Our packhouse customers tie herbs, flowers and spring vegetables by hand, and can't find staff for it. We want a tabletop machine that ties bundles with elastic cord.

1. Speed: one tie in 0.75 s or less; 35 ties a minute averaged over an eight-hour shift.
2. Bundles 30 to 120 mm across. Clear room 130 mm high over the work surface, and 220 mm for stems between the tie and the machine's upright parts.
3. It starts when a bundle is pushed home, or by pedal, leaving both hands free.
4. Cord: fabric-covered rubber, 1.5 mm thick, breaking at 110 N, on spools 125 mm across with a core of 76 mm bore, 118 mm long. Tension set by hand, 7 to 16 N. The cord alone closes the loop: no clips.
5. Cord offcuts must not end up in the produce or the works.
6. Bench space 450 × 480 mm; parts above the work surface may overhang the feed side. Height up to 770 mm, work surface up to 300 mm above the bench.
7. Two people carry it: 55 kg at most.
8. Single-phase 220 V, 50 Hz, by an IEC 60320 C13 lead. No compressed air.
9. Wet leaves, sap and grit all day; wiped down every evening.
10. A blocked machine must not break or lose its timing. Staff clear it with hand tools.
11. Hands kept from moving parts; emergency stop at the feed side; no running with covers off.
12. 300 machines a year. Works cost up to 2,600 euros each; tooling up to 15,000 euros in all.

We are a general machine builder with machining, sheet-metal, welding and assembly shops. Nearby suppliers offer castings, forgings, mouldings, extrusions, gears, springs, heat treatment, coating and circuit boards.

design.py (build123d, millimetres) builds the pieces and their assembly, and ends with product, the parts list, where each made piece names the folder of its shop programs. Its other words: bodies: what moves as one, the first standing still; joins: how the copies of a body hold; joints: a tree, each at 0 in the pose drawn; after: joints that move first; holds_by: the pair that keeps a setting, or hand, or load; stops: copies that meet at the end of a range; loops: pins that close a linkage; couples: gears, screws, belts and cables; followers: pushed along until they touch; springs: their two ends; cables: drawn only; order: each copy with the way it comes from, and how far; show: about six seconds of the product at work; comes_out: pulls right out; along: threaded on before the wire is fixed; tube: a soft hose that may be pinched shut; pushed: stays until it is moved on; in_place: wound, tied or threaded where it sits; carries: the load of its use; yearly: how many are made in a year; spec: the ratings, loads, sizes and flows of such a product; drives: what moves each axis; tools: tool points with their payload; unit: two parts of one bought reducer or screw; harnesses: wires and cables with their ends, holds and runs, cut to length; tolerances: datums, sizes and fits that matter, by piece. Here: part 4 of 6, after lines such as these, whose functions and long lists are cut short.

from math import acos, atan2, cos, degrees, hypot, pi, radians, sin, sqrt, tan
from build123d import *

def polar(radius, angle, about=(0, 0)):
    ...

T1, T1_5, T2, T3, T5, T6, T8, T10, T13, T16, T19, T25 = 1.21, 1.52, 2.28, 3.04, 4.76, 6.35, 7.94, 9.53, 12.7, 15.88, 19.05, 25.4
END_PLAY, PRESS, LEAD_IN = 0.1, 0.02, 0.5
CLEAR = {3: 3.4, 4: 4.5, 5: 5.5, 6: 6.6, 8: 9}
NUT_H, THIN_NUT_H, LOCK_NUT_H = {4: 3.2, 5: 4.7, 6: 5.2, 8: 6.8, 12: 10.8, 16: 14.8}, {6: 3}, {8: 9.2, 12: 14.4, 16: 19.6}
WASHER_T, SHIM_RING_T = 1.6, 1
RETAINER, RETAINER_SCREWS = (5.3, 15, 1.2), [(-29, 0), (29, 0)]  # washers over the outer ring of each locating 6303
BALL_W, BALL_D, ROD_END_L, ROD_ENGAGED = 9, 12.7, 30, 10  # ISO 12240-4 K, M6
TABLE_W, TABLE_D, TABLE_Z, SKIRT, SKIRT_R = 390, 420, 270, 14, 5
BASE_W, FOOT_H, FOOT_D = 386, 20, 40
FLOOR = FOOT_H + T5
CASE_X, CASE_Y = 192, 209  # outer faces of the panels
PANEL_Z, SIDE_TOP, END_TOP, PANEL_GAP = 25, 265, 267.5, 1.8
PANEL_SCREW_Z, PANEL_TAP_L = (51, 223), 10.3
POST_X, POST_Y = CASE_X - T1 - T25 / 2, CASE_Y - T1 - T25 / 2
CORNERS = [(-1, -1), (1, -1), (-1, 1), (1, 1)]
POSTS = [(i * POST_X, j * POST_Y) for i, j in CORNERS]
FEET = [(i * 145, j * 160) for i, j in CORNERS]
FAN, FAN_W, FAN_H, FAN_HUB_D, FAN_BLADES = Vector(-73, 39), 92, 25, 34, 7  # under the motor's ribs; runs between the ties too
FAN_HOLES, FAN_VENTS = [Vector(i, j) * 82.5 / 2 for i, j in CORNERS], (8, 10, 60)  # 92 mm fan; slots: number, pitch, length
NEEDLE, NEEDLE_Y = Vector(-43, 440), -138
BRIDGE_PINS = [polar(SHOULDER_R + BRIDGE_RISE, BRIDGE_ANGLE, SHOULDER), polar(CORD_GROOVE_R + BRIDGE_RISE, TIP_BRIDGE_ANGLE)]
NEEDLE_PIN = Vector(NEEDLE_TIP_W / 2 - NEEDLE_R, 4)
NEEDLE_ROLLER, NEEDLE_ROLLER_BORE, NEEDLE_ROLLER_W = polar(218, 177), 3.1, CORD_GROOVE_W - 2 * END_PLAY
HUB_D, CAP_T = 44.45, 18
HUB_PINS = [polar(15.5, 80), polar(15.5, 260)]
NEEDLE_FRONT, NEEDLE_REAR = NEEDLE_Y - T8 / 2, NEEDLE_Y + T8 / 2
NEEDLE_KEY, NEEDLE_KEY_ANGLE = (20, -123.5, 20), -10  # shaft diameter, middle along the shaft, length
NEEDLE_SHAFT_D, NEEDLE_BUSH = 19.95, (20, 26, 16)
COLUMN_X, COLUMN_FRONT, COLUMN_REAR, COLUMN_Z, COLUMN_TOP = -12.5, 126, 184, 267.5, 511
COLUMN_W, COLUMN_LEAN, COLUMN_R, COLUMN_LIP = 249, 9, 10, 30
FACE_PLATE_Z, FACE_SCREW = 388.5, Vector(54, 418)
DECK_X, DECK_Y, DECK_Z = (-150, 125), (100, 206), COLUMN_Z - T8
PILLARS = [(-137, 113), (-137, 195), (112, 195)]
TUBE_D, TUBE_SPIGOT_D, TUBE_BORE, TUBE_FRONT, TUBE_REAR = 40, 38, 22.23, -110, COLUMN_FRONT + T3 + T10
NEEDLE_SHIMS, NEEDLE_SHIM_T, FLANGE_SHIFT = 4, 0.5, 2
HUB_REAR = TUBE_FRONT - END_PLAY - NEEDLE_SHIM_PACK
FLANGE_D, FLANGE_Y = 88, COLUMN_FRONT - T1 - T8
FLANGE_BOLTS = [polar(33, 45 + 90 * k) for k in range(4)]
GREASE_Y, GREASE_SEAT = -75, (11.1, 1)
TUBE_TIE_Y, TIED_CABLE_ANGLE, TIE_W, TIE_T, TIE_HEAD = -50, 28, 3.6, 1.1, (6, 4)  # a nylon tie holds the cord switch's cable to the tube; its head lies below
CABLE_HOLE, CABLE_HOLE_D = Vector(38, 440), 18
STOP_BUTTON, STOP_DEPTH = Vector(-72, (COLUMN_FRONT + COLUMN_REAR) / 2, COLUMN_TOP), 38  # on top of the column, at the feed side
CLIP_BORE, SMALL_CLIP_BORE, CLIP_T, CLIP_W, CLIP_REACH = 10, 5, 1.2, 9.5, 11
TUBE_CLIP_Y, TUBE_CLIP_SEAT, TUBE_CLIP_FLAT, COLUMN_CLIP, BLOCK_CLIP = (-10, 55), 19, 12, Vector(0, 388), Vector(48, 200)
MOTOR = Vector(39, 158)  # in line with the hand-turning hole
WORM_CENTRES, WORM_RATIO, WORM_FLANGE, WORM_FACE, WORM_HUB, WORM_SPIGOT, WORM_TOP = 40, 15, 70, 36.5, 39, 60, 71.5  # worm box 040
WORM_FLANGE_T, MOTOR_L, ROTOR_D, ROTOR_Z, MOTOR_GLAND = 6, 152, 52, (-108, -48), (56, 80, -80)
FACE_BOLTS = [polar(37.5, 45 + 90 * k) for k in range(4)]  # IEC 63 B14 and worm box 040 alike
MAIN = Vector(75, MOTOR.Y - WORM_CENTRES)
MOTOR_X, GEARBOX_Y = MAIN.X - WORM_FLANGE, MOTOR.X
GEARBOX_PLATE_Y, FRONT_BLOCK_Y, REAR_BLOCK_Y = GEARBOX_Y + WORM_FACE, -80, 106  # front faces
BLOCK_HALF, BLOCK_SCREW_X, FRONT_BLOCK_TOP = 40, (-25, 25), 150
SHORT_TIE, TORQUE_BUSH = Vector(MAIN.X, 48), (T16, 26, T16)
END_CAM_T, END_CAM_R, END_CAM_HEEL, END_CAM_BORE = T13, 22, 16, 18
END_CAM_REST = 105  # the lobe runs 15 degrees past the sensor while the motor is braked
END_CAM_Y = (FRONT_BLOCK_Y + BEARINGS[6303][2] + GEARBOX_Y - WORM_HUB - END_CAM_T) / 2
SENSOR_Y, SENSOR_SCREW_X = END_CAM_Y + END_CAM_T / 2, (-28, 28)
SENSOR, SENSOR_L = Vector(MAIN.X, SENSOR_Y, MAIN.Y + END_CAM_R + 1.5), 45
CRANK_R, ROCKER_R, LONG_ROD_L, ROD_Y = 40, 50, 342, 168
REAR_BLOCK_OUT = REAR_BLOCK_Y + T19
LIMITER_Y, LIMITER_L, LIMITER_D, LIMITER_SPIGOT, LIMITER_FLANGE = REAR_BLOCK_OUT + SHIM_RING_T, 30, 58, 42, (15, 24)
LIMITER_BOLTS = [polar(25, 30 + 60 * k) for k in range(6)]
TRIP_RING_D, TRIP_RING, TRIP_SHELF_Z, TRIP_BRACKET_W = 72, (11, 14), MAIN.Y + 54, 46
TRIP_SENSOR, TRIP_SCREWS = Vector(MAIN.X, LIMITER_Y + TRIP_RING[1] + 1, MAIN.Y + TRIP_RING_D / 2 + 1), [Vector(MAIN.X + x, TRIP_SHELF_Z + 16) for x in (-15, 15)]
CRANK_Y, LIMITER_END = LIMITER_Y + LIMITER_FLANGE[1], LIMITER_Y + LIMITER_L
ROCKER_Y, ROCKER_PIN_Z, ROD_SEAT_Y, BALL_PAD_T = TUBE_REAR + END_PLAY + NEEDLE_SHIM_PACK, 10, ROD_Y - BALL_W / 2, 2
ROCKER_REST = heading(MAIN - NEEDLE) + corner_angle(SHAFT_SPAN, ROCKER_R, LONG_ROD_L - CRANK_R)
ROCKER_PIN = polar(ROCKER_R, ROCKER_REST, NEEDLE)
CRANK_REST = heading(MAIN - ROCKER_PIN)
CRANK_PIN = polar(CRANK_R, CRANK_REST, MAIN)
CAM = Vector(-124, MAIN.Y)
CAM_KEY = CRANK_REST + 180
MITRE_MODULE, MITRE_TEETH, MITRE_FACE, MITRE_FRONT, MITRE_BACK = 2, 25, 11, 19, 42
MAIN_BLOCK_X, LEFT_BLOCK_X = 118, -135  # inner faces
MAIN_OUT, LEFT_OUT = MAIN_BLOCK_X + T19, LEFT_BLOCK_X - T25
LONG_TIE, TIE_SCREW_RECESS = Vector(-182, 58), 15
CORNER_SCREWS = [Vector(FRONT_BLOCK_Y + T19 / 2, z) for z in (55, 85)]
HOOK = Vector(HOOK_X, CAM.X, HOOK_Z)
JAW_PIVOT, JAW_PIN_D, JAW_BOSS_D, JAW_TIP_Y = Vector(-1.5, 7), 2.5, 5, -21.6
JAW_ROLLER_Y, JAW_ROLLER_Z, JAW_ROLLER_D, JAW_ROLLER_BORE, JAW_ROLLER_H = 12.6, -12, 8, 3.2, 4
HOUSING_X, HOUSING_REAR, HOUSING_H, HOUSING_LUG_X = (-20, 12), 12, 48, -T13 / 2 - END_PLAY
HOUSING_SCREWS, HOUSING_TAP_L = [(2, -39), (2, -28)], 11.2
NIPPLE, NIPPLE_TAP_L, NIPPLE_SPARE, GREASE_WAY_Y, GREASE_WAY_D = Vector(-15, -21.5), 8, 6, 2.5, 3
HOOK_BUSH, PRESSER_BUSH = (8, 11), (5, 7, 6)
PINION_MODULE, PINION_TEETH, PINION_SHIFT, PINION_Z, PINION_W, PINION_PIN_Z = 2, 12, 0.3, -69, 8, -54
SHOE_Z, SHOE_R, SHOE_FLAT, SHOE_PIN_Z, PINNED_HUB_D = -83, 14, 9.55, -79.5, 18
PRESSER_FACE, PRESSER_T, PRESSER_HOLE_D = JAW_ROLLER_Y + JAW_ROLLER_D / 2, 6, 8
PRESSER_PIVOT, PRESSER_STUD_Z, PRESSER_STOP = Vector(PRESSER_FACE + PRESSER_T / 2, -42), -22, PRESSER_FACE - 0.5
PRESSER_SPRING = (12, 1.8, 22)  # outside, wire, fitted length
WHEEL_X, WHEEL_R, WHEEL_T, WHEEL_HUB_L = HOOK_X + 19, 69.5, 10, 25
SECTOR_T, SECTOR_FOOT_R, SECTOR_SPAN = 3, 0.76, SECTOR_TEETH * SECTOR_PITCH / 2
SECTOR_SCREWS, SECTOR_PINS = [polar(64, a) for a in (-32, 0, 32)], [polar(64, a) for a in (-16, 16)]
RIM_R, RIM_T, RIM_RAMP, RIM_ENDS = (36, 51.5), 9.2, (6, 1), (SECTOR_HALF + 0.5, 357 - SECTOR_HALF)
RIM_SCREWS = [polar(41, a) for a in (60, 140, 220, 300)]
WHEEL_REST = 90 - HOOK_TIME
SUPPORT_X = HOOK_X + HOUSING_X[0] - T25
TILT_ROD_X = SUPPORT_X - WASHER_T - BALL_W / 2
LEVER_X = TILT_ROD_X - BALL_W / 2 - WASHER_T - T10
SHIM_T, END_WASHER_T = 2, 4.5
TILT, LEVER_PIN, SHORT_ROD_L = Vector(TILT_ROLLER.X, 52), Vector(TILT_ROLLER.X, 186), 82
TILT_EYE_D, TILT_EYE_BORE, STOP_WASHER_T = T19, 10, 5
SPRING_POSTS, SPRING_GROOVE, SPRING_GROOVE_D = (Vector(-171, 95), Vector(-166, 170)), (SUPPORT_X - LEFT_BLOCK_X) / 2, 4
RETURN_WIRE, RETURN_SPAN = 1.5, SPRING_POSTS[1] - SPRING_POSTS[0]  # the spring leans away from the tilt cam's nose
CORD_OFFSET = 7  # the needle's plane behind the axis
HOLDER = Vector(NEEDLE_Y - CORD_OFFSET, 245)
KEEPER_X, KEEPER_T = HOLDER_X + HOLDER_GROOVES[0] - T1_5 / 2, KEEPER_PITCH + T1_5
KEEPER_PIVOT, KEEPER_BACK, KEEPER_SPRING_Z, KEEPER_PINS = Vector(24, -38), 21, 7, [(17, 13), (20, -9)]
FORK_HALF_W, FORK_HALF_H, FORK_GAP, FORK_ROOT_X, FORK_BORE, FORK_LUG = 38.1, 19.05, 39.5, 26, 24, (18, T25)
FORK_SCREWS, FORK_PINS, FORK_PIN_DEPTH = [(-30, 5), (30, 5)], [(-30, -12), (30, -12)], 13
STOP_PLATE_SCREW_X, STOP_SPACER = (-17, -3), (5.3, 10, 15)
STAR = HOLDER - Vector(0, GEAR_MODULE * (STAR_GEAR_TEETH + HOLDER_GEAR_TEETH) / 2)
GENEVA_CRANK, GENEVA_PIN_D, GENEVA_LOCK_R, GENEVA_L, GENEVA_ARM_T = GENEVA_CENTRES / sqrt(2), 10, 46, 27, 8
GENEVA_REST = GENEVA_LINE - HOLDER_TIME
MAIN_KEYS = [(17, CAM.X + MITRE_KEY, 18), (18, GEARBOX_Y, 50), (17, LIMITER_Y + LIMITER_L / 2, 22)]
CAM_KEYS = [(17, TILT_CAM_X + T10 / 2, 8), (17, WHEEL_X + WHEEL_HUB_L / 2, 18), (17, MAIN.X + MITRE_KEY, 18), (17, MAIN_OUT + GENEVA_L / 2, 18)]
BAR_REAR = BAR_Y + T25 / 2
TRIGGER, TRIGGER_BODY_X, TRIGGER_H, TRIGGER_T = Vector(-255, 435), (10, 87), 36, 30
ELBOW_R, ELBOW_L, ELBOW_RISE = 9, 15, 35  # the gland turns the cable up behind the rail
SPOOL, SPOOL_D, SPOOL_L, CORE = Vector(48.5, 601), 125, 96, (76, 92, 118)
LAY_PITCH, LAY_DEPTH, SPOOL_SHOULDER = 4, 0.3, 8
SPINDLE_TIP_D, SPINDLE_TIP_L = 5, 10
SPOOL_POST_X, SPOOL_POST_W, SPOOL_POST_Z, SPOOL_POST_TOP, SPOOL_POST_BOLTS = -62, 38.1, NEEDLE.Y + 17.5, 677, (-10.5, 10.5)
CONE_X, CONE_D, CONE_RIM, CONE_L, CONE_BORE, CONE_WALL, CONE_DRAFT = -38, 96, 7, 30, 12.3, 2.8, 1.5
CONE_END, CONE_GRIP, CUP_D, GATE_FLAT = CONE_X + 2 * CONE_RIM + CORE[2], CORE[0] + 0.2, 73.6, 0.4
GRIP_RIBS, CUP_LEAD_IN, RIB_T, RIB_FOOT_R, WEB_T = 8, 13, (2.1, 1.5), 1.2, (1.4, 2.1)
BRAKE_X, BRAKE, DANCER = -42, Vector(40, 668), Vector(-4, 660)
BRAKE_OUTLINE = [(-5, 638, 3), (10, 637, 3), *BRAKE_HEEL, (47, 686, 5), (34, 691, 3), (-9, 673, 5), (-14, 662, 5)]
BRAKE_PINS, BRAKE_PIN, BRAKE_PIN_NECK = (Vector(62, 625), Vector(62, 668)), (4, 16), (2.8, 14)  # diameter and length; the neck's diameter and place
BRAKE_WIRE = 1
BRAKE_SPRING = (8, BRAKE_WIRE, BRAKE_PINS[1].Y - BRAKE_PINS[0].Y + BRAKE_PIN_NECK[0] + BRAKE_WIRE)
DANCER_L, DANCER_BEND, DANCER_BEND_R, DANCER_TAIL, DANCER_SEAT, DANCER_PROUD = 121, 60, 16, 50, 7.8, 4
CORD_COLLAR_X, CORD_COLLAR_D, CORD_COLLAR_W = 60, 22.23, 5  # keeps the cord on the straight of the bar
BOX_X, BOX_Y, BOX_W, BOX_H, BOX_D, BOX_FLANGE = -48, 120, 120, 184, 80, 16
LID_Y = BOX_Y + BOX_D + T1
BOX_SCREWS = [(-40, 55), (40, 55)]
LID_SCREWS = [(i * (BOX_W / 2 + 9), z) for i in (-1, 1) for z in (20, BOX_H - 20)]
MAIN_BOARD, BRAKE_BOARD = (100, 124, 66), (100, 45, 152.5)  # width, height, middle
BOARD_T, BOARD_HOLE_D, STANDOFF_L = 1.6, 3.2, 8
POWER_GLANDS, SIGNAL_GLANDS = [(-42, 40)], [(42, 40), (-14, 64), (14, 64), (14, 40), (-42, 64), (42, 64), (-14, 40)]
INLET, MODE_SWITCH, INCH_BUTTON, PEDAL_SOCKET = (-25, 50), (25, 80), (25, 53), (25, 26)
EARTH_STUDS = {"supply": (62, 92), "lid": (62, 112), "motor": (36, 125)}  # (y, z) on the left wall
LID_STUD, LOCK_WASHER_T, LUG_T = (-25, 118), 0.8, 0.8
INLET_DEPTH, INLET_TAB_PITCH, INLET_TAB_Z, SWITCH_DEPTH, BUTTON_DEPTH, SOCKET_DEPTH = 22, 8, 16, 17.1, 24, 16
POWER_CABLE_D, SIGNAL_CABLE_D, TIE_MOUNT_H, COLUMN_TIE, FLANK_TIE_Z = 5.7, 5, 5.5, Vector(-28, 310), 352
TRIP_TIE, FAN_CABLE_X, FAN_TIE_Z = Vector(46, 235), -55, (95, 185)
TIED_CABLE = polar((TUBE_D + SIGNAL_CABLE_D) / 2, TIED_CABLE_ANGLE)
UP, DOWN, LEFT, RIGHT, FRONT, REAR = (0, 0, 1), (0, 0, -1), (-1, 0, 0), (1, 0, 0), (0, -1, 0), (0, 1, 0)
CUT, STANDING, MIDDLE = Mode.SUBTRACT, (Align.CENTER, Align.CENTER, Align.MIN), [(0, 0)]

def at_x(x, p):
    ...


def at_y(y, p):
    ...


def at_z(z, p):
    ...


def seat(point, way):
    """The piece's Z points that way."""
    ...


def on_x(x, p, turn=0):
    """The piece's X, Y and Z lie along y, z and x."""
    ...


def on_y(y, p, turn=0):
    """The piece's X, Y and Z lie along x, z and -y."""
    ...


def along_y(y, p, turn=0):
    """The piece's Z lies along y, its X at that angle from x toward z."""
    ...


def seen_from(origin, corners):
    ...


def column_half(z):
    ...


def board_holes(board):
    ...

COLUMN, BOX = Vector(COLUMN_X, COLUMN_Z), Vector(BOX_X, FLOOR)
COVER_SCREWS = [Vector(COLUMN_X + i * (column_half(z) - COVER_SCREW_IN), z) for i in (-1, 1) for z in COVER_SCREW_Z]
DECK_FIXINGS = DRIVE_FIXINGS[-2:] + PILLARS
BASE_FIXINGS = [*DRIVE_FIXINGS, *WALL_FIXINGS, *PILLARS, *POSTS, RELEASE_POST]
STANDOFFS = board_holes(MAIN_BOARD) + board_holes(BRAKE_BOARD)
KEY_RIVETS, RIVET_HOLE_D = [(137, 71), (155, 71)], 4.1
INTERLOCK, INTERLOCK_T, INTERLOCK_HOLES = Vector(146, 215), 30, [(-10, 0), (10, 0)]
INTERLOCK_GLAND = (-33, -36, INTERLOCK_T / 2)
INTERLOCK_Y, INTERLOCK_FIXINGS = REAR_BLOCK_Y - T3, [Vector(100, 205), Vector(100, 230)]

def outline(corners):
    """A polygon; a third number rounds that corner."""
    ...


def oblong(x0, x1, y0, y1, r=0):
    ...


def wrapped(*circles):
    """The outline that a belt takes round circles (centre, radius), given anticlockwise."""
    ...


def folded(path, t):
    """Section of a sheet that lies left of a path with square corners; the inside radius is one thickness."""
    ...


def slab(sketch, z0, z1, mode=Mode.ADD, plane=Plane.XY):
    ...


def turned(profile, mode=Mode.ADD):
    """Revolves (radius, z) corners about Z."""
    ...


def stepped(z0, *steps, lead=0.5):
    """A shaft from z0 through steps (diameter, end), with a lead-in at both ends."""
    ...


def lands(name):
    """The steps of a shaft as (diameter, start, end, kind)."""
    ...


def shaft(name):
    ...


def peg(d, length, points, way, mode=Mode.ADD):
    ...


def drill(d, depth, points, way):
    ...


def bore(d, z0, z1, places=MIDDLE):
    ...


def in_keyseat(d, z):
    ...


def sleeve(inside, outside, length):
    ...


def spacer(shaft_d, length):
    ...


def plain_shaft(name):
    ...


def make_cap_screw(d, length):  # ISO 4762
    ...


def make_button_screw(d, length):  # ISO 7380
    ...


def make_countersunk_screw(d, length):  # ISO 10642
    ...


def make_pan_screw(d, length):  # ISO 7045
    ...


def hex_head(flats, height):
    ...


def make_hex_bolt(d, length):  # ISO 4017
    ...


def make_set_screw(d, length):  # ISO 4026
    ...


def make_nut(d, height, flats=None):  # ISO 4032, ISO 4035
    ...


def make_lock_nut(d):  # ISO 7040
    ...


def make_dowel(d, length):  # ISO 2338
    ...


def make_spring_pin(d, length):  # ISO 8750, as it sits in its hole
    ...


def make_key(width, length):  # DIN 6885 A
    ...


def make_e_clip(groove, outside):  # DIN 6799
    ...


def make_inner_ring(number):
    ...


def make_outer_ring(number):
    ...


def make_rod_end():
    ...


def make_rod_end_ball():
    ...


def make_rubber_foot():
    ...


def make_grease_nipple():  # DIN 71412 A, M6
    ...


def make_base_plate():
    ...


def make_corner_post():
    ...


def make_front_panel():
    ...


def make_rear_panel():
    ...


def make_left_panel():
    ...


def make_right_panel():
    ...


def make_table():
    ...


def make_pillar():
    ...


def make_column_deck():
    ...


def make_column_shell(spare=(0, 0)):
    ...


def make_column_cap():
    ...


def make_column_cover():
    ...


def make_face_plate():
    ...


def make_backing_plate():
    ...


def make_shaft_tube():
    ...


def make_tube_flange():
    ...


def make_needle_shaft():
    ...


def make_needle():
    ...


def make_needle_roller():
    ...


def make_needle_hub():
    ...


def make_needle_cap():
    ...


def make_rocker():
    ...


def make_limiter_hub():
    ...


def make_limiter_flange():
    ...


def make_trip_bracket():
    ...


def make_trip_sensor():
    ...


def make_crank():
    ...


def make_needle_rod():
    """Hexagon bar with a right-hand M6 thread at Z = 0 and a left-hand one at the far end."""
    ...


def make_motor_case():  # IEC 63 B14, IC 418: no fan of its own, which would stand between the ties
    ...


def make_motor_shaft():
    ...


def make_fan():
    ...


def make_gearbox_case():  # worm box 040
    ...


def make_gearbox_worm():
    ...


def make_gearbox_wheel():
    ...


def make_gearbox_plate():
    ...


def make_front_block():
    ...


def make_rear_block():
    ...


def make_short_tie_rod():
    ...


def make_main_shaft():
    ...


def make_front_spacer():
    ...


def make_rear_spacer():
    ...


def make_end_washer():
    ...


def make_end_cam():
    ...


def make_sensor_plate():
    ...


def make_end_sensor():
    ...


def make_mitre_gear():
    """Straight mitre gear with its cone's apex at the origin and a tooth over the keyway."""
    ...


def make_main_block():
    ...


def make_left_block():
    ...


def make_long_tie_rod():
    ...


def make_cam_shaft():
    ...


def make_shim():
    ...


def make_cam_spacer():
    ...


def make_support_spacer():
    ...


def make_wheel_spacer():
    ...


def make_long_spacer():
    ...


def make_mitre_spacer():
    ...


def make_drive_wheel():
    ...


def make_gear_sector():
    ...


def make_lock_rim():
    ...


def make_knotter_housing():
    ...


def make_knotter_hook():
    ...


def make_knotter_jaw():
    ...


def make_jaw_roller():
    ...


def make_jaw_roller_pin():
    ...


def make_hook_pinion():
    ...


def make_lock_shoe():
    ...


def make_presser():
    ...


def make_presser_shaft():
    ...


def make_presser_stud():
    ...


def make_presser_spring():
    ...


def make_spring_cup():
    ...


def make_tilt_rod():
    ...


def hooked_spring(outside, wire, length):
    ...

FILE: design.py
def make_spool_spindle():
    d, _, end, _ = lands("Spool spindle")[-1]
    with BuildPart() as piece:  # the taper finds the bore of the far holder
        shaft("Spool spindle")
        turned([(0, end - 1), (d / 2, end - 1), (d / 2, end), (SPINDLE_TIP_D / 2, end + SPINDLE_TIP_L), (0, end + SPINDLE_TIP_L)])
    return piece.part


def make_spindle_spacer():
    return spacer(12, CONE_X - 0.2 - SPOOL_POST_X - T5)


def drafted_wall(foot, top, height):
    return outline([(-foot / 2, 0), (foot / 2, 0), (top / 2, height), (-top / 2, height)])


def make_spool_holder():
    wall, slope, floor = CONE_WALL, tan(radians(CONE_DRAFT)), CONE_L - CONE_WALL
    rim, cup, grip, hub = CONE_D / 2, CUP_D / 2, CONE_GRIP / 2, CONE_BORE / 2
    with BuildPart() as piece:  # a cup with a skirted rim; only the straight crests of its ribs grip the core
        turned([(hub, 0), (cup, 0), (cup - CONE_L * slope, CONE_L), (hub + CONE_L * slope / 3, CONE_L)])
        rib = slab(drafted_wall(*RIB_T, CONE_L), cup - wall, grip, Mode.PRIVATE, Plane.YZ)
        with PolarLocations(0, GRIP_RIBS, 180 / GRIP_RIBS):
            add(rib)
        turned([(cup - wall, 0), (rim - CONE_RIM * slope, 0, 2), (rim, CONE_RIM), (rim - wall, CONE_RIM), (rim - wall - (CONE_RIM - wall) * slope, wall, wall / 2), (cup - wall, wall)])
        flange = piece.faces().filter_by(Axis.Z).sort_by(Axis.Z)[1]
        rib_roots = [edge for edge in piece.edges().filter_by_position(Axis.Z, CONE_L / 2 + 1, floor) if at_z(0, edge.center()).length < cup]
        fillet([*flange.inner_wires().edges(), *rib_roots], RIB_FOOT_R)
        turned([(grip + 1, CONE_L - CUP_LEAD_IN), (cup - 2, CONE_L, 5), (cup / 2, CONE_L), (cup / 2, CONE_L + 1), (grip + 1, CONE_L + 1)], CUT)
        flat = rim - GATE_FLAT  # keeps the gate's stub clear of the brake
        slab(outline([(flat - CONE_RIM * slope, 0), (rim, 0), (rim, CONE_RIM), (flat, CONE_RIM)]), -rim, rim, CUT, Plane.XZ)
        with BuildPart(mode=CUT) as pockets:
            turned([(hub + wall, 0), (cup - 1, 0), (cup - wall - 2 * slope, 2, 3), (cup - wall - floor * slope, floor), (hub + wall + floor * slope, floor)])
            for plane in (Plane.XZ, Plane.YZ):
                slab(drafted_wall(*WEB_T, floor), -rim, rim, CUT, plane)
            fillet(pockets.edges().filter_by_position(Axis.Z, wall, CONE_L), wall / 2)
    return piece.part


def make_spool_core():
    return sleeve(*CORE)


def make_cord_package():
    r, steps = SPOOL_D / 2, 2 * round((SPOOL_L - 2 * SPOOL_SHOULDER) / LAY_PITCH)
    lay = [(r - k % 2 * LAY_DEPTH, SPOOL_SHOULDER + k * LAY_PITCH / 2) for k in range(steps + 1)]
    with BuildPart() as piece:
        with BuildSketch(Plane.XZ):
            with BuildLine():
                Spline(*lay, tangents=[REAR, REAR])
                far = JernArc(lay[-1], REAR, SPOOL_SHOULDER, 90)
                near = JernArc(lay[0], FRONT, SPOOL_SHOULDER, -90)
                Polyline(far @ 1, (CORE[1] / 2, SPOOL_L), (CORE[1] / 2, 0), near @ 1)
            make_face()
        revolve(axis=Axis.Z)
    return piece.part


def make_spool_collar():  # DIN 705 A 12
    with BuildPart() as piece:
        stepped(0, (22, 12))
        bore(12, 0, 12)
        drill(6, 11, [(0, 0, 6)], REAR)
    return piece.part


def make_spool_brake():
    with BuildPart() as piece:  # a spring holds its heel on the holder's rim; the cord runs over the dancer bar, and its pull lifts the heel
        slab(outline(seen_from(BRAKE, BRAKE_OUTLINE)), 0, T13)
        bore(CONE_D + 0.04, 0, T13, [SPOOL - BRAKE])
        bore(8, 0, T13)
        bore(DANCER_SEAT, 0, T13, [DANCER - BRAKE])
        bore(BRAKE_PIN[0], 0, T13, [BRAKE_PINS[1] - BRAKE])
    return piece.part


def make_brake_pin():  # DIN 1469
    (d, length), (neck_d, neck) = BRAKE_PIN, BRAKE_PIN_NECK
    with BuildPart() as piece:
        stepped(0, (d, neck - 0.7), (neck_d, neck + 0.7), (d, length), lead=0.3)
    return piece.part


def make_brake_spring():
    return hooked_spring(*BRAKE_SPRING)


def make_brake_pivot():
    return plain_shaft("Brake pivot")


def make_dancer_bar():
    with BuildPart() as piece:
        with BuildLine():
            FilletPolyline((0, 0), (DANCER_L, 0), polar(DANCER_TAIL, -DANCER_BEND, (DANCER_L, 0)), radius=DANCER_BEND_R)
        with BuildSketch(Plane.YZ):
            Circle(T8 / 2)
        sweep()
    return piece.part


def make_cord_collar():
    inner, outer = DANCER_SEAT / 2, CORD_COLLAR_D / 2
    with BuildPart() as piece:  # the cord runs over the rounded edge
        turned([(inner, 0), (outer, 0), (outer, CORD_COLLAR_W, 2), (inner + LEAD_IN, CORD_COLLAR_W), (inner, CORD_COLLAR_W - LEAD_IN)])
    return piece.part


# ---------------------------------------------------------------- Electrics
def make_electric_box():
    half, relief = BOX_W / 2, 2 * T1 + 0.3
    with BuildPart() as piece:
        hat = [(-half - BOX_FLANGE, BOX_D - T1), (-half, BOX_D - T1), (-half, 0), (half, 0), (half, BOX_D - T1), (half + BOX_FLANGE, BOX_D - T1)]
        slab(folded(hat, T1), relief, BOX_H - relief)
        slab(folded([(BOX_D, BOX_H), (0, BOX_H), (0, 0), (BOX_D, 0)], T1), relief - half, half - relief, plane=Plane.YZ)
        bore(CLEAR[5], 0, T1, BOX_SCREWS)
        bore(12.3, BOX_H - T1, BOX_H, POWER_GLANDS + SIGNAL_GLANDS)
        drill(4, T1, [at_x(-half, p) for p in EARTH_STUDS.values()], RIGHT)
        drill(4.2, T1, [at_y(0, p) for p in STANDOFFS], REAR)
        drill(5.4, T1, [at_y(BOX_D, p) for p in LID_SCREWS], FRONT)
    return piece.part


def make_box_lid():
    with BuildPart() as piece:
        slab(oblong(-BOX_W / 2 - BOX_FLANGE, BOX_W / 2 + BOX_FLANGE, 0.5, BOX_H, 3), 0, T1)
        bore(CLEAR[4], 0, T1, LID_SCREWS)
        slab(Pos(*INLET) * oblong(-13.75, 13.75, -23.75, 23.75), 0, T1, CUT)
        slab(Pos(*MODE_SWITCH) * oblong(-9.6, 9.6, -6.45, 6.45), 0, T1, CUT)
        bore(16.2, 0, T1, [INCH_BUTTON, PEDAL_SOCKET])
        bore(4, 0, T1, [LID_STUD])
    return piece.part


def bare_board(board):
    with BuildPart() as piece:
        slab(oblong(-board[0] / 2, board[0] / 2, -board[1] / 2, board[1] / 2, 2), 0, BOARD_T)
        bore(BOARD_HOLE_D, 0, BOARD_T, [(x, z - board[2]) for x, z in board_holes(board)])
    return piece.part


def make_main_board():
    return bare_board(MAIN_BOARD)


def make_brake_board():
    return bare_board(BRAKE_BOARD)


def make_clinch_nut():
    with BuildPart() as piece:
        turned([(2, -0.9), (2.7, -0.9), (2.7, 0), (3.95, 0), (3.95, 2), (2, 2)])
    return piece.part


def make_clinch_stud():
    with BuildPart() as piece:
        turned([(0, 0), (2, 0), (2, 11.5), (1.55, 12), (0, 12)])
    return piece.part


def make_lock_washer():  # DIN 6798 A
    with BuildPart() as piece:
        slab(outline([polar((4, 3.3)[k % 2], 360 * k / 22) for k in range(22)]), 0, LOCK_WASHER_T)
        bore(4.3, 0, LOCK_WASHER_T)
    return piece.part


def make_gland(cable_d):
    with BuildPart() as piece:  # tightened on its cable
        hex_head(15, 3.5)
        turned([(0, -8), (6, -8), (6, 5.5), (8.35, 5.5), (8.35, 16), (6, 22), (0, 22)])
        bore(7, -8, 12)
        bore(cable_d, 12, 22)
    return piece.part


def make_grommet():
    r, grip = CABLE_HOLE_D / 2, T1 + T3
    with BuildPart() as piece:
        turned([(CLIP_BORE / 2, -2), (r + 2.5, -2, 1), (r + 2.5, 0), (r, 0), (r, grip), (r + 2.5, grip), (r + 2.5, grip + 2, 1), (CLIP_BORE / 2, grip + 2)])
    return piece.part


def make_cable_clip(d):
    centre = (CLIP_REACH, d / 2 + CLIP_T)
    with BuildPart() as piece:
        slab(oblong(-5, CLIP_REACH, -CLIP_W / 2, CLIP_W / 2, 1), 0, 2 * CLIP_T)
        peg(d + 2 * CLIP_T, CLIP_W, [at_y(-CLIP_W / 2, centre)], REAR)
        drill(d, CLIP_W, [at_y(-CLIP_W / 2, centre)], REAR)
        bore(4.3, 0, 2 * CLIP_T)
    return piece.part

def make_tube_tie():
    side, height = TIE_HEAD
    with BuildPart() as piece:
        slab(wrapped(((0, 0), TUBE_D / 2 + TIE_T), (TIED_CABLE, SIGNAL_CABLE_D / 2 + TIE_T)), -TIE_W / 2, TIE_W / 2)
        slab(oblong(-side / 2, side / 2, -TUBE_D / 2 - height, 0, 1), -side / 2, side / 2)
        slab(wrapped(((0, 0), TUBE_D / 2), (TIED_CABLE, SIGNAL_CABLE_D / 2)), -side, side, CUT)
    return piece.part


def make_tie_mount():
    with BuildPart() as piece:  # the cable lies along X
        slab(oblong(-9.5, 9.5, -9.5, 9.5, 2), 0, 1.5)
        slab(oblong(-4, 4, -2.5, 2.5), 0, TIE_MOUNT_H)
        slab(oblong(-2, 2, -3, 3), 1.5, TIE_MOUNT_H - 1.2, CUT)
    return piece.part


def snap_in_body(half_w, half_h, depth, bezel):
    slab(oblong(-half_w, half_w, -half_h, half_h), -depth, 0)
    slab(oblong(-half_w - bezel, half_w + bezel, -half_h - bezel, half_h + bezel, 1), 0, 2)
    slab(outline([(-half_w - 0.6, -T1 - 0.05), (half_w + 0.6, -T1 - 0.05), (half_w, -7), (-half_w, -7)][::-1]), -half_h / 2, half_h / 2, plane=Plane.XZ)  # catches


def make_mains_inlet():  # IEC 60320 C14 with fuse drawer and two-pole switch
    with BuildPart() as piece:
        snap_in_body(13.65, 23.65, INLET_DEPTH, 2)
        with Locations(*[(k * INLET_TAB_PITCH, INLET_TAB_Z, -INLET_DEPTH - 7) for k in (-1, 0, 1)]):
            Box(0.8, 4.8, 7, align=STANDING)
        slab(outline([(-12.25, -1), (-12.25, 10), (-7, 15.5), (7, 15.5), (12.25, 10), (12.25, -1)]), -15, 2, CUT)
        with Locations((-7, 5, -15), (7, 5, -15), (0, 9, -15)):
            Box(2, 4, 14, align=STANDING)
        slab(outline([(-9, 2), (9, 2), (9, 5), (-9, 2.5)]), 11, 21, plane=Plane.XZ)
    return piece.part


def make_mode_switch():
    with BuildPart() as piece:
        snap_in_body(9.5, 6.35, 11, 1.1)
        slab(oblong(-3.9, 3.9, -2.4, 2.4), -SWITCH_DEPTH, -11)
        slab(outline([(-8.3, 2), (8.3, 2), (8.3, 5.1), (-8.3, 3)]), -5, 5, plane=Plane.XZ)
    return piece.part


def make_inch_button():
    with BuildPart() as piece:
        stepped(-BUTTON_DEPTH, (13, -14), (16, 0), (19, 2), (12, 3.5))
    return piece.part


def make_pedal_socket():
    with BuildPart() as piece:
        stepped(-SOCKET_DEPTH, (13, -10), (16, 0), (19, 3))
        bore(12, -6, 3)
    return piece.part


def make_stop_button():
    with BuildPart() as piece:
        turned([(0, -STOP_DEPTH), (10, -STOP_DEPTH), (10, -14), (11, -14), (11, 0), (15, 0), (15, 6), (11, 6), (11, 13), (20, 15), (20, 24, 5), (0, 24)])
    return piece.part


def make_interlock_plate():
    fixings = [p - INTERLOCK for p in INTERLOCK_FIXINGS]
    with BuildPart() as piece:
        slab(oblong(fixings[0].X - 10, 17, -20, 25, 3), 0, T3)
        bore(CLEAR[5], 0, T3, fixings)
        bore(4, 0, T3, INTERLOCK_HOLES)
    return piece.part


def make_interlock_switch():
    with BuildPart() as piece:
        slab(oblong(-15, 15, -48, 30, 2), 0, INTERLOCK_T)
        peg(16, 18, [INTERLOCK_GLAND], RIGHT)
        slab(oblong(-7.5, 7.5, 10, 30), INTERLOCK_T / 2 - 2.2, INTERLOCK_T / 2 + 2.2, CUT)
        bore(4.3, 0, INTERLOCK_T, INTERLOCK_HOLES)
    return piece.part


def make_interlock_key():
    rivets = [(x - INTERLOCK.X, y - INTERLOCK_Y + INTERLOCK_T / 2) for x, y in KEY_RIVETS]
    front = rivets[0][1] - 8
    with BuildPart() as piece:  # the switch maker's own actuator: its window turns the cam
        slab(folded([(T3 / 2, -38), (T3 / 2, 0), (front, 0)], T3), -6.5, 6.5, plane=Plane.YZ)
        chamfer(piece.faces().sort_by(Axis.Z)[0].edges(), 1)
        slab(oblong(-3.5, 3.5, -34.5, -27.5, 0.5), -T3, T3, CUT, Plane.XZ)
        slab(oblong(-16, 16, front, front + 16, 2), -T3, 0)
        bore(RIVET_HOLE_D, -T3, 0, rivets)
    return piece.part


# ---------------------------------------------------------------- Assembly
def each(piece, *places):
    return [place * piece for place in places]


def on_main(y):
    return along_y(y, MAIN, CRANK_REST)


def on_cam(x):
    return on_x(x, CAM, CAM_KEY)


ROD_WAY, CAM_SCREW_WAY = at_y(0, polar(1, CRANK_REST + 180)), at_y(0, polar(1, END_CAM_REST + 180))
LONG_ROD = seat(at_y(ROD_Y, CRANK_PIN), ROD_WAY)
SHORT_ROD = seat(at_x(TILT_ROD_X, LEVER_PIN), FRONT)
STOP_WASHER = SHORT_ROD * Pos(0, 0, SHORT_ROD_L + TILT_EYE_D / 2)
NEEDLE_SHAFT = along_y(0, NEEDLE, ROCKER_REST)
WHEEL = on_x(WHEEL_X, CAM, WHEEL_REST)
DRIVER = on_x(MAIN_OUT, CAM, GENEVA_REST)
KNOTTER, FORK, CABINET = Pos(HOOK), Pos(at_x(0, HOLDER)), Pos(BOX_X, BOX_Y, FLOOR)
STRIPPER = FORK * Pos(0, CORD_OFFSET, FORK_HALF_H)
SWITCH = on_y(BAR_REAR, TRIGGER)
PRESSER_BACK = HOOK + Vector(0, PRESSER_FACE + PRESSER_T, PRESSER_STUD_Z)
PRESSER_CUP = PRESSER_BACK + Vector(0, PRESSER_SPRING[2], 0)
KEEPER_HEEL = at_x(KEEPER_X + KEEPER_T / 2, HOLDER + Vector(KEEPER_BACK, KEEPER_SPRING_Z))
STOP_PLATE_Y = HOLDER.X + FORK_HALF_W + STOP_SPACER[2] + T5
STOP_PLATE = on_y(STOP_PLATE_Y, (KEEPER_HEEL.X, KEEPER_HEEL.Z))
RETURN_WAY = at_x(0, RETURN_SPAN.normalized())
RETURN_HOOK = at_x(LEFT_BLOCK_X + SPRING_GROOVE, SPRING_POSTS[0]) - RETURN_WAY * (SPRING_GROOVE_D + RETURN_WIRE) / 2
BRAKE_HOOK = at_x(SPOOL_POST_X + BRAKE_PIN_NECK[1], BRAKE_PINS[0] - Vector(0, (BRAKE_PIN_NECK[0] + BRAKE_WIRE) / 2))
ELBOW_WAY = at_x(0, polar(1, ELBOW_RISE))
RETAINERS = [face * Pos(*p) for face in (on_y(FRONT_BLOCK_Y, MAIN), on_x(MAIN_OUT, CAM)) for p in RETAINER_SCREWS]
FLANK = Plane((COLUMN_X - column_half(FLANK_TIE_Z), STOP_BUTTON.Y, FLANK_TIE_Z), at_y(0, polar(1, -90 - COLUMN_LEAN)), at_y(0, polar(1, -COLUMN_LEAN)))
CLIPS = [*[Plane((NEEDLE.X + TUBE_CLIP_SEAT, y, NEEDLE.Y), UP, RIGHT) for y in TUBE_CLIP_Y], Plane(at_y(TUBE_REAR, COLUMN_CLIP), DOWN, REAR),
         Plane(at_y(REAR_BLOCK_Y, BLOCK_CLIP), UP, FRONT)]
TIE_MOUNTS = [Plane((MAIN.X, GEARBOX_Y, MAIN.Y + WORM_TOP), REAR, UP), Plane(at_y(COLUMN_FRONT + T3, COLUMN_TIE), DOWN, REAR), FLANK.offset(T3),
              Plane(at_y(REAR_BLOCK_OUT, TRIP_TIE), LEFT, REAR), *[Plane((FAN_CABLE_X, BOX_Y, z), UP, FRONT) for z in FAN_TIE_Z]]
EARTHS = {**{name: CABINET * on_x(-BOX_W / 2, p) for name, p in EARTH_STUDS.items()}, "on lid": on_y(LID_Y, BOX + LID_STUD)}
BEARING_SEATS = {
    6303: [on_main(FRONT_BLOCK_Y), on_cam(MAIN_OUT - 14)],
    6003: [on_main(REAR_BLOCK_OUT - 10), on_cam(LEFT_OUT), on_cam(SUPPORT_X), on_cam(SUPPORT_X + T25 - 10)],
    6202: [on_x(LEFT_OUT, TILT), on_x(LEFT_BLOCK_X - 11, TILT)],
    6001: [on_x(FORK_ROOT_X, HOLDER), on_x(MAIN_BLOCK_X - 8, HOLDER)],
    608: [on_x(MAIN_BLOCK_X, STAR), on_x(MAIN_OUT - 7, STAR)],
}
RIGHT_HAND_ENDS = [on_y(ROD_Y, CRANK_PIN, CRANK_REST + 180), on_x(TILT_ROD_X, LEVER_PIN, 180)]
LEFT_HAND_END = on_y(ROD_Y, ROCKER_PIN, CRANK_REST)

if __name__ == "__main__":
    assembly = Compound(children=[
        Pos(0, 0, FOOT_H) * make_base_plate(),  # Base plate-1
        *each(make_rubber_foot(), *[Pos(*p) for p in FEET]),  # Rubber foot
        *each(make_nut(8, NUT_H[8]), *[Pos(*p, FLOOR) for p in FEET]),  # Foot nut
        *each(make_corner_post(), *[Pos(*p, FLOOR) * Rot(0, 0, turn) for p, turn in zip(POSTS, (0, 90, 270, 180))]),  # Corner post
        *each(make_pillar(), *[Pos(*p, FLOOR) for p in PILLARS]),  # Pillar
        *each(make_button_screw(8, 16), *[seat(at_z(FOOT_H, p), DOWN) for p in BASE_FIXINGS]),  # Base screw
        on_y(T1 - CASE_Y, (0, PANEL_Z)) * make_front_panel(),  # Front panel-1
        on_y(CASE_Y, (0, PANEL_Z)) * make_rear_panel(),  # Rear panel-1
        on_x(-CASE_X, (0, PANEL_Z)) * make_left_panel(),  # Left panel-1
        on_x(CASE_X - T1, (0, PANEL_Z)) * make_right_panel(),  # Right panel-1
        *each(make_button_screw(6, 10), *[seat((i * POST_X, j * CASE_Y, z), (0, j, 0)) for i, j in CORNERS for z in PANEL_SCREW_Z]),  # Panel screw
        *each(make_button_screw(6, 10), *[seat((j * CASE_X, i * POST_Y, z), (j, 0, 0)) for i, j in CORNERS for z in PANEL_SCREW_Z]),  # Panel screw
        Pos(0, 0, TABLE_Z) * make_table(),  # Table-1
        *each(make_countersunk_screw(5, 12), *[Pos(*p, TABLE_Z) for p in POSTS]),  # Table screw

        Pos(0, 0, DECK_Z) * make_column_deck(),  # Column deck-1
        *each(make_countersunk_screw(6, 20), *[Pos(*p, COLUMN_Z) for p in DECK_FIXINGS]),  # Deck screw
        on_y(COLUMN_REAR, COLUMN) * make_column_shell(),  # Column shell-1
        Pos(COLUMN_X, COLUMN_FRONT, COLUMN_TOP - T3) * make_column_cap(),  # Column cap-1
        on_y(COLUMN_REAR + T1, COLUMN) * make_column_cover(),  # Column cover-1
        *each(make_button_screw(5, 8), *[along_y(COLUMN_REAR + T1, p) for p in COVER_SCREWS]),  # Cover screw
        on_y(COLUMN_FRONT, COLUMN) * make_face_plate(),  # Face plate-1
        on_y(COLUMN_FRONT - T1, FACE_SCREW) * make_button_screw(6, 8),  # Face plate screw-1
        on_y(TUBE_REAR, NEEDLE) * make_backing_plate(),  # Backing plate-1
        along_y(TUBE_FRONT, NEEDLE, 90) * make_shaft_tube(),  # Shaft tube-1
        on_y(FLANGE_Y + T8, NEEDLE) * make_tube_flange(),  # Tube flange-1
        *each(make_button_screw(8, 20), *[on_y(FLANGE_Y, NEEDLE + p) for p in FLANGE_BOLTS]),  # Flange screw
        seat((NEEDLE.X + TUBE_D / 2 - GREASE_SEAT[1], GREASE_Y, NEEDLE.Y), RIGHT) * make_hex_bolt(5, 8),  # Grease plug-1
        *each(sleeve(*NEEDLE_BUSH), along_y(TUBE_FRONT, NEEDLE), on_y(TUBE_REAR, NEEDLE)),  # Needle bush
        NEEDLE_SHAFT * make_needle_shaft(),  # Needle shaft-1
        along_y(0, NEEDLE, NEEDLE_KEY_ANGLE) * in_keyseat(*NEEDLE_KEY[:2]) * make_key(6, 20),  # Needle key-1
        *each(sleeve(20.1, 28, NEEDLE_SHIM_T), *[along_y(y + k * NEEDLE_SHIM_T, NEEDLE) for y in (HUB_REAR, TUBE_REAR + END_PLAY) for k in range(NEEDLE_SHIMS)]),  # Needle shim
        on_y(HUB_REAR, NEEDLE) * make_needle_hub(),  # Needle hub-1
        on_y(NEEDLE_REAR, NEEDLE) * make_needle(),  # Needle-1
        *each(make_dowel(3, 8), *[on_y(NEEDLE_Y + 4, NEEDLE + p) for p in (NEEDLE_PIN, NEEDLE_ROLLER)]),  # Needle tip pin
        on_y(NEEDLE_Y + NEEDLE_ROLLER_W / 2, NEEDLE + NEEDLE_ROLLER) * make_needle_roller(),  # Needle roller-1
        *each(make_dowel(2, 8), *[on_y(NEEDLE_Y + 4, NEEDLE + p) for p in BRIDGE_PINS]),  # Bridge pin
        on_y(NEEDLE_FRONT, NEEDLE) * make_needle_cap(),  # Needle cap-1
        *each(make_dowel(5, 24), *[on_y(NEEDLE_Y + 12, NEEDLE + p) for p in HUB_PINS]),  # Hub pin
        on_y(NEEDLE_FRONT - CAP_T, NEEDLE) * make_countersunk_screw(6, 35),  # Needle screw-1
        along_y(ROCKER_Y, NEEDLE, ROCKER_REST) * make_rocker(),  # Rocker-1
        NEEDLE_SHAFT * seat((0, -18, ROCKER_Y + ROCKER_PIN_Z), REAR) * make_dowel(6, 36),  # Rocker pin-1
        LONG_ROD * Pos(0, 0, ROD_END_L - ROD_ENGAGED) * make_needle_rod(),  # Needle rod-1
        SHORT_ROD * Pos(0, 0, ROD_END_L - ROD_ENGAGED) * make_tilt_rod(),  # Tilt rod-1
        *each(make_rod_end(), *RIGHT_HAND_ENDS),  # Rod end
        *each(make_rod_end_ball(), *RIGHT_HAND_ENDS),  # Rod end ball
        LEFT_HAND_END * make_rod_end(),  # Left rod end-1
        LEFT_HAND_END * make_rod_end_ball(),  # Left rod end ball-1
        *each(make_nut(6, THIN_NUT_H[6]), *[rod * Pos(0, 0, ROD_END_L) for rod in (LONG_ROD, SHORT_ROD)], STOP_WASHER * Pos(0, 0, STOP_WASHER_T)),  # Rod nut
        LONG_ROD * seat((0, 0, LONG_ROD_L - ROD_END_L), DOWN) * make_nut(6, THIN_NUT_H[6]),  # Left rod nut-1
        *each(make_cap_screw(6, 20), *[along_y(ROD_Y + BALL_W / 2, p) for p in (CRANK_PIN, ROCKER_PIN)], on_x(TILT_ROD_X + BALL_W / 2, LEVER_PIN)),  # Rod end screw
        on_x(LEVER_X + T10, LEVER_PIN) * sleeve(6.4, 12, WASHER_T),  # Rod end washer-1

        on_x(MOTOR_X, MOTOR) * make_motor_case(),  # Motor case-1
        on_x(MOTOR_X, MOTOR) * make_motor_shaft(),  # Motor shaft-1
        *each(make_hex_bolt(5, 12), *[on_x(MOTOR_X + WORM_FLANGE_T, MOTOR + p) for p in FACE_BOLTS]),  # Motor bolt
        Pos(at_z(FLOOR, FAN)) * make_fan(),  # Fan-1
        *each(make_pan_screw(4, 30), *[Pos(at_z(FLOOR + FAN_H, FAN + p)) for p in FAN_HOLES]),  # Fan screw
        on_y(GEARBOX_Y, MAIN) * make_gearbox_case(),  # Gearbox case-1
        on_x(MOTOR_X, MOTOR) * make_gearbox_worm(),  # Gearbox worm-1
        on_main(GEARBOX_Y) * make_gearbox_wheel(),  # Gearbox wheel-1
        on_y(GEARBOX_PLATE_Y + T16, MAIN) * make_gearbox_plate(),  # Gearbox plate-1
        *each(make_cap_screw(6, 25), *[along_y(GEARBOX_PLATE_Y + T16, MAIN + p) for p in FACE_BOLTS]),  # Gearbox screw
        on_y(FRONT_BLOCK_Y + T19, MAIN) * make_front_block(),  # Front block-1
        on_y(REAR_BLOCK_Y + T19, MAIN) * make_rear_block(),  # Rear block-1
        on_y(REAR_BLOCK_Y, SHORT_TIE) * make_short_tie_rod(),  # Short tie rod-1
        along_y(GEARBOX_PLATE_Y, SHORT_TIE) * sleeve(*TORQUE_BUSH),  # Torque bush-1
        on_x(LEFT_BLOCK_X, LONG_TIE) * make_long_tie_rod(),  # Long tie rod-1
        *each(make_cap_screw(8, 30), along_y(REAR_BLOCK_OUT, SHORT_TIE), on_y(FRONT_BLOCK_Y, SHORT_TIE), seat(at_x(LEFT_BLOCK_X - T19, LONG_TIE), LEFT)),  # Block screw
        *each(make_cap_screw(8, 30), *[on_x(MAIN_OUT, p) for p in (LONG_TIE, *[HOLDER + q for q in FORK_SCREWS], *CORNER_SCREWS)]),  # Block screw
        on_main(0) * make_main_shaft(),  # Main shaft-1
        on_main(0) * in_keyseat(*MAIN_KEYS[1][:2]) * make_key(6, 50),  # Gearbox key-1
        on_main(0) * in_keyseat(*MAIN_KEYS[2][:2]) * make_key(5, 22),  # Crank key-1
        on_cam(0) * in_keyseat(*CAM_KEYS[0][:2]) * make_key(5, 8),  # Cam key-1
        *each(make_key(5, 18), on_main(0) * in_keyseat(*MAIN_KEYS[0][:2]), *[on_cam(0) * in_keyseat(*key[:2]) for key in CAM_KEYS[1:]]),  # Hub key
        *each(make_front_spacer(), on_y(END_CAM_Y, MAIN), on_main(END_CAM_Y + END_CAM_T)),  # Front spacer
        on_main(GEARBOX_Y + WORM_HUB) * make_rear_spacer(),  # Rear spacer-1
        along_y(END_CAM_Y, MAIN, END_CAM_REST) * make_end_cam(),  # End cam-1
        seat(at_y(SENSOR_Y, MAIN), CAM_SCREW_WAY) * Pos(0, 0, END_CAM_BORE / 2 + 8) * make_set_screw(6, 8),  # Cam set screw-1
        Pos(MAIN.X, SENSOR_Y, FRONT_BLOCK_TOP) * make_sensor_plate(),  # Sensor plate-1
        *each(make_cap_screw(5, 12), *[Pos(MAIN.X + x, FRONT_BLOCK_Y + T19 / 2, FRONT_BLOCK_TOP + T3) for x in SENSOR_SCREW_X]),  # Plate screw
        Pos(SENSOR) * make_end_sensor(),  # End sensor-1
        *each(make_nut(12, 4, 17), *[Pos(MAIN.X, SENSOR_Y, FRONT_BLOCK_TOP + z) for z in (T3, -4)]),  # Sensor nut
        *each(sleeve(17.1, 24, SHIM_RING_T), on_main(REAR_BLOCK_OUT), on_cam(WHEEL_X - SHIM_RING_T)),  # Shim ring
        on_main(LIMITER_Y) * make_limiter_hub(),  # Limiter hub-1
        on_main(LIMITER_Y) * make_limiter_flange(),  # Limiter flange-1
        Pos(MAIN.X, REAR_BLOCK_OUT, TRIP_SHELF_Z) * make_trip_bracket(),  # Trip bracket-1
        *each(make_button_screw(5, 12), *[along_y(REAR_BLOCK_OUT + T2, p) for p in TRIP_SCREWS]),  # Trip screw
        Pos(TRIP_SENSOR) * make_trip_sensor(),  # Trip sensor-1
        *each(make_nut(8, 4), *[Pos(at_z(TRIP_SHELF_Z + z, TRIP_SENSOR)) for z in (T2, -4)]),  # Trip nut
        on_main(CRANK_Y) * make_crank(),  # Crank-1
        *each(make_button_screw(4, 12), *[on_main(CRANK_Y + T6) * Pos(p) for p in LIMITER_BOLTS]),  # Crank screw
        *each(make_mitre_gear(), on_main(CAM.X), on_cam(MAIN.X)),  # Mitre gear
        *each(make_shim(), on_main(FRONT_BLOCK_Y - SHIM_T), on_cam(SUPPORT_X - SHIM_T)),  # Shim
        *each(make_end_washer(), on_y(CAM.X + MITRE_FRONT, MAIN), seat(at_x(LEFT_OUT, TILT), LEFT), on_main(LIMITER_END)),  # End washer
        *each(make_countersunk_screw(6, 16), on_y(CAM.X + MITRE_FRONT - END_WASHER_T, MAIN), seat(at_x(LEFT_OUT - END_WASHER_T, TILT), LEFT), on_main(LIMITER_END + END_WASHER_T)),  # End screw
        *each(make_inner_ring(6303), *BEARING_SEATS[6303]),  # Inner ring 6303
        *each(make_outer_ring(6303), *BEARING_SEATS[6303]),  # Outer ring 6303
        *each(sleeve(*RETAINER), *RETAINERS),  # Retaining washer
        *each(Pos(0, 0, RETAINER[2]) * make_button_screw(5, 12), *RETAINERS),  # Retaining screw
        *each(make_inner_ring(6003), *BEARING_SEATS[6003]),  # Inner ring 6003
        *each(make_outer_ring(6003), *BEARING_SEATS[6003]),  # Outer ring 6003
        *each(make_inner_ring(6202), *BEARING_SEATS[6202]),  # Inner ring 6202
        *each(make_outer_ring(6202), *BEARING_SEATS[6202]),  # Outer ring 6202
        *each(make_inner_ring(6001), *BEARING_SEATS[6001]),  # Inner ring 6001
        *each(make_outer_ring(6001), *BEARING_SEATS[6001]),  # Outer ring 6001
        *each(make_inner_ring(608), *BEARING_SEATS[608]),  # Inner ring 608
        *each(make_outer_ring(608), *BEARING_SEATS[608]),  # Outer ring 608

        on_x(MAIN_BLOCK_X, CAM) * make_main_block(),  # Main block-1
        on_x(LEFT_OUT, CAM) * make_left_block(),  # Left block-1
        on_cam(0) * make_cam_shaft(),  # Cam shaft-1
        *each(make_lock_nut(16), seat(at_x(LEFT_OUT, CAM), LEFT), on_cam(MAIN_OUT + GENEVA_L)),  # Cam shaft nut
        on_cam(LEFT_OUT + 10) * make_cam_spacer(),  # Cam spacer-1
        on_cam(SUPPORT_X + 10) * make_support_spacer(),  # Support spacer-1
        on_cam(SUPPORT_X + T25) * make_wheel_spacer(),  # Wheel spacer-1
        on_cam(WHEEL_X + WHEEL_HUB_L) * make_long_spacer(),  # Long spacer-1
        on_cam(MAIN.X + MITRE_BACK) * make_mitre_spacer(),  # Mitre spacer-1
        WHEEL * make_drive_wheel(),  # Drive wheel-1
        WHEEL * make_gear_sector(),  # Gear sector-1
        *each(make_countersunk_screw(3, 12), *[WHEEL * seat(at_z(-SECTOR_T, p), DOWN) for p in SECTOR_SCREWS]),  # Sector screw
        *each(make_dowel(3, 12), *[WHEEL * Pos(at_z(-SECTOR_T, p)) for p in SECTOR_PINS]),  # Sector pin
        WHEEL * Pos(0, 0, -RIM_T) * Rot(0, 0, RIM_ENDS[1]) * make_lock_rim(),  # Lock rim-1
        *each(make_cap_screw(4, 16), *[WHEEL * Pos(at_z(WHEEL_T, p)) for p in RIM_SCREWS]),  # Rim screw

        KNOTTER * make_knotter_housing(),  # Knotter housing-1
        *each(make_button_screw(6, 35), *[KNOTTER * seat(at_x(HOUSING_X[0] - T25, p), LEFT) for p in HOUSING_SCREWS]),  # Housing screw
        KNOTTER * Pos(0, 0, -20) * sleeve(*HOOK_BUSH, 20),  # Upper hook bush-1
        KNOTTER * Pos(0, 0, -HOUSING_H) * sleeve(*HOOK_BUSH, 12),  # Lower hook bush-1
        KNOTTER * along_y(PRESSER_STOP, NIPPLE) * make_grease_nipple(),  # Grease nipple-1
        KNOTTER * make_knotter_hook(),  # Knotter hook-1
        KNOTTER * make_knotter_jaw(),  # Knotter jaw-1
        KNOTTER * on_x(-5, JAW_PIVOT) * make_spring_pin(JAW_PIN_D, 10),  # Jaw pin-1
        KNOTTER * Pos(0, JAW_ROLLER_Y, JAW_ROLLER_Z) * make_jaw_roller(),  # Jaw roller-1
        KNOTTER * Pos(0, JAW_ROLLER_Y, JAW_ROLLER_Z - END_PLAY) * make_jaw_roller_pin(),  # Jaw roller pin-1
        KNOTTER * Pos(0, 0, PINION_Z) * make_hook_pinion(),  # Hook pinion-1
        KNOTTER * Pos(0, 0, SHOE_Z) * make_lock_shoe(),  # Lock shoe-1
        *each(make_spring_pin(2, PINNED_HUB_D), *[KNOTTER * seat((0, -PINNED_HUB_D / 2, z), REAR) for z in (PINION_PIN_Z, SHOE_PIN_Z)]),  # Hook pin
        KNOTTER * on_x(-T13 / 2, PRESSER_PIVOT) * make_presser(),  # Presser-1
        *each(sleeve(*PRESSER_BUSH), *[KNOTTER * on_x(x, PRESSER_PIVOT) for x in (-T13 / 2, T13 / 2 - 6)]),  # Presser bush

        KNOTTER * on_x(-T13 / 2 - END_PLAY, PRESSER_PIVOT) * make_presser_shaft(),  # Presser shaft-1
        KNOTTER * on_x(T13 / 2 + END_PLAY, PRESSER_PIVOT, 180) * make_e_clip(4, 9),  # Presser clip-1
        KNOTTER * seat((0, PRESSER_STOP, PRESSER_STUD_Z), REAR) * make_presser_stud(),  # Presser stud-1
        seat(PRESSER_BACK, REAR) * make_presser_spring(),  # Presser spring-1
        seat(PRESSER_CUP, REAR) * make_spring_cup(),  # Spring cup-1
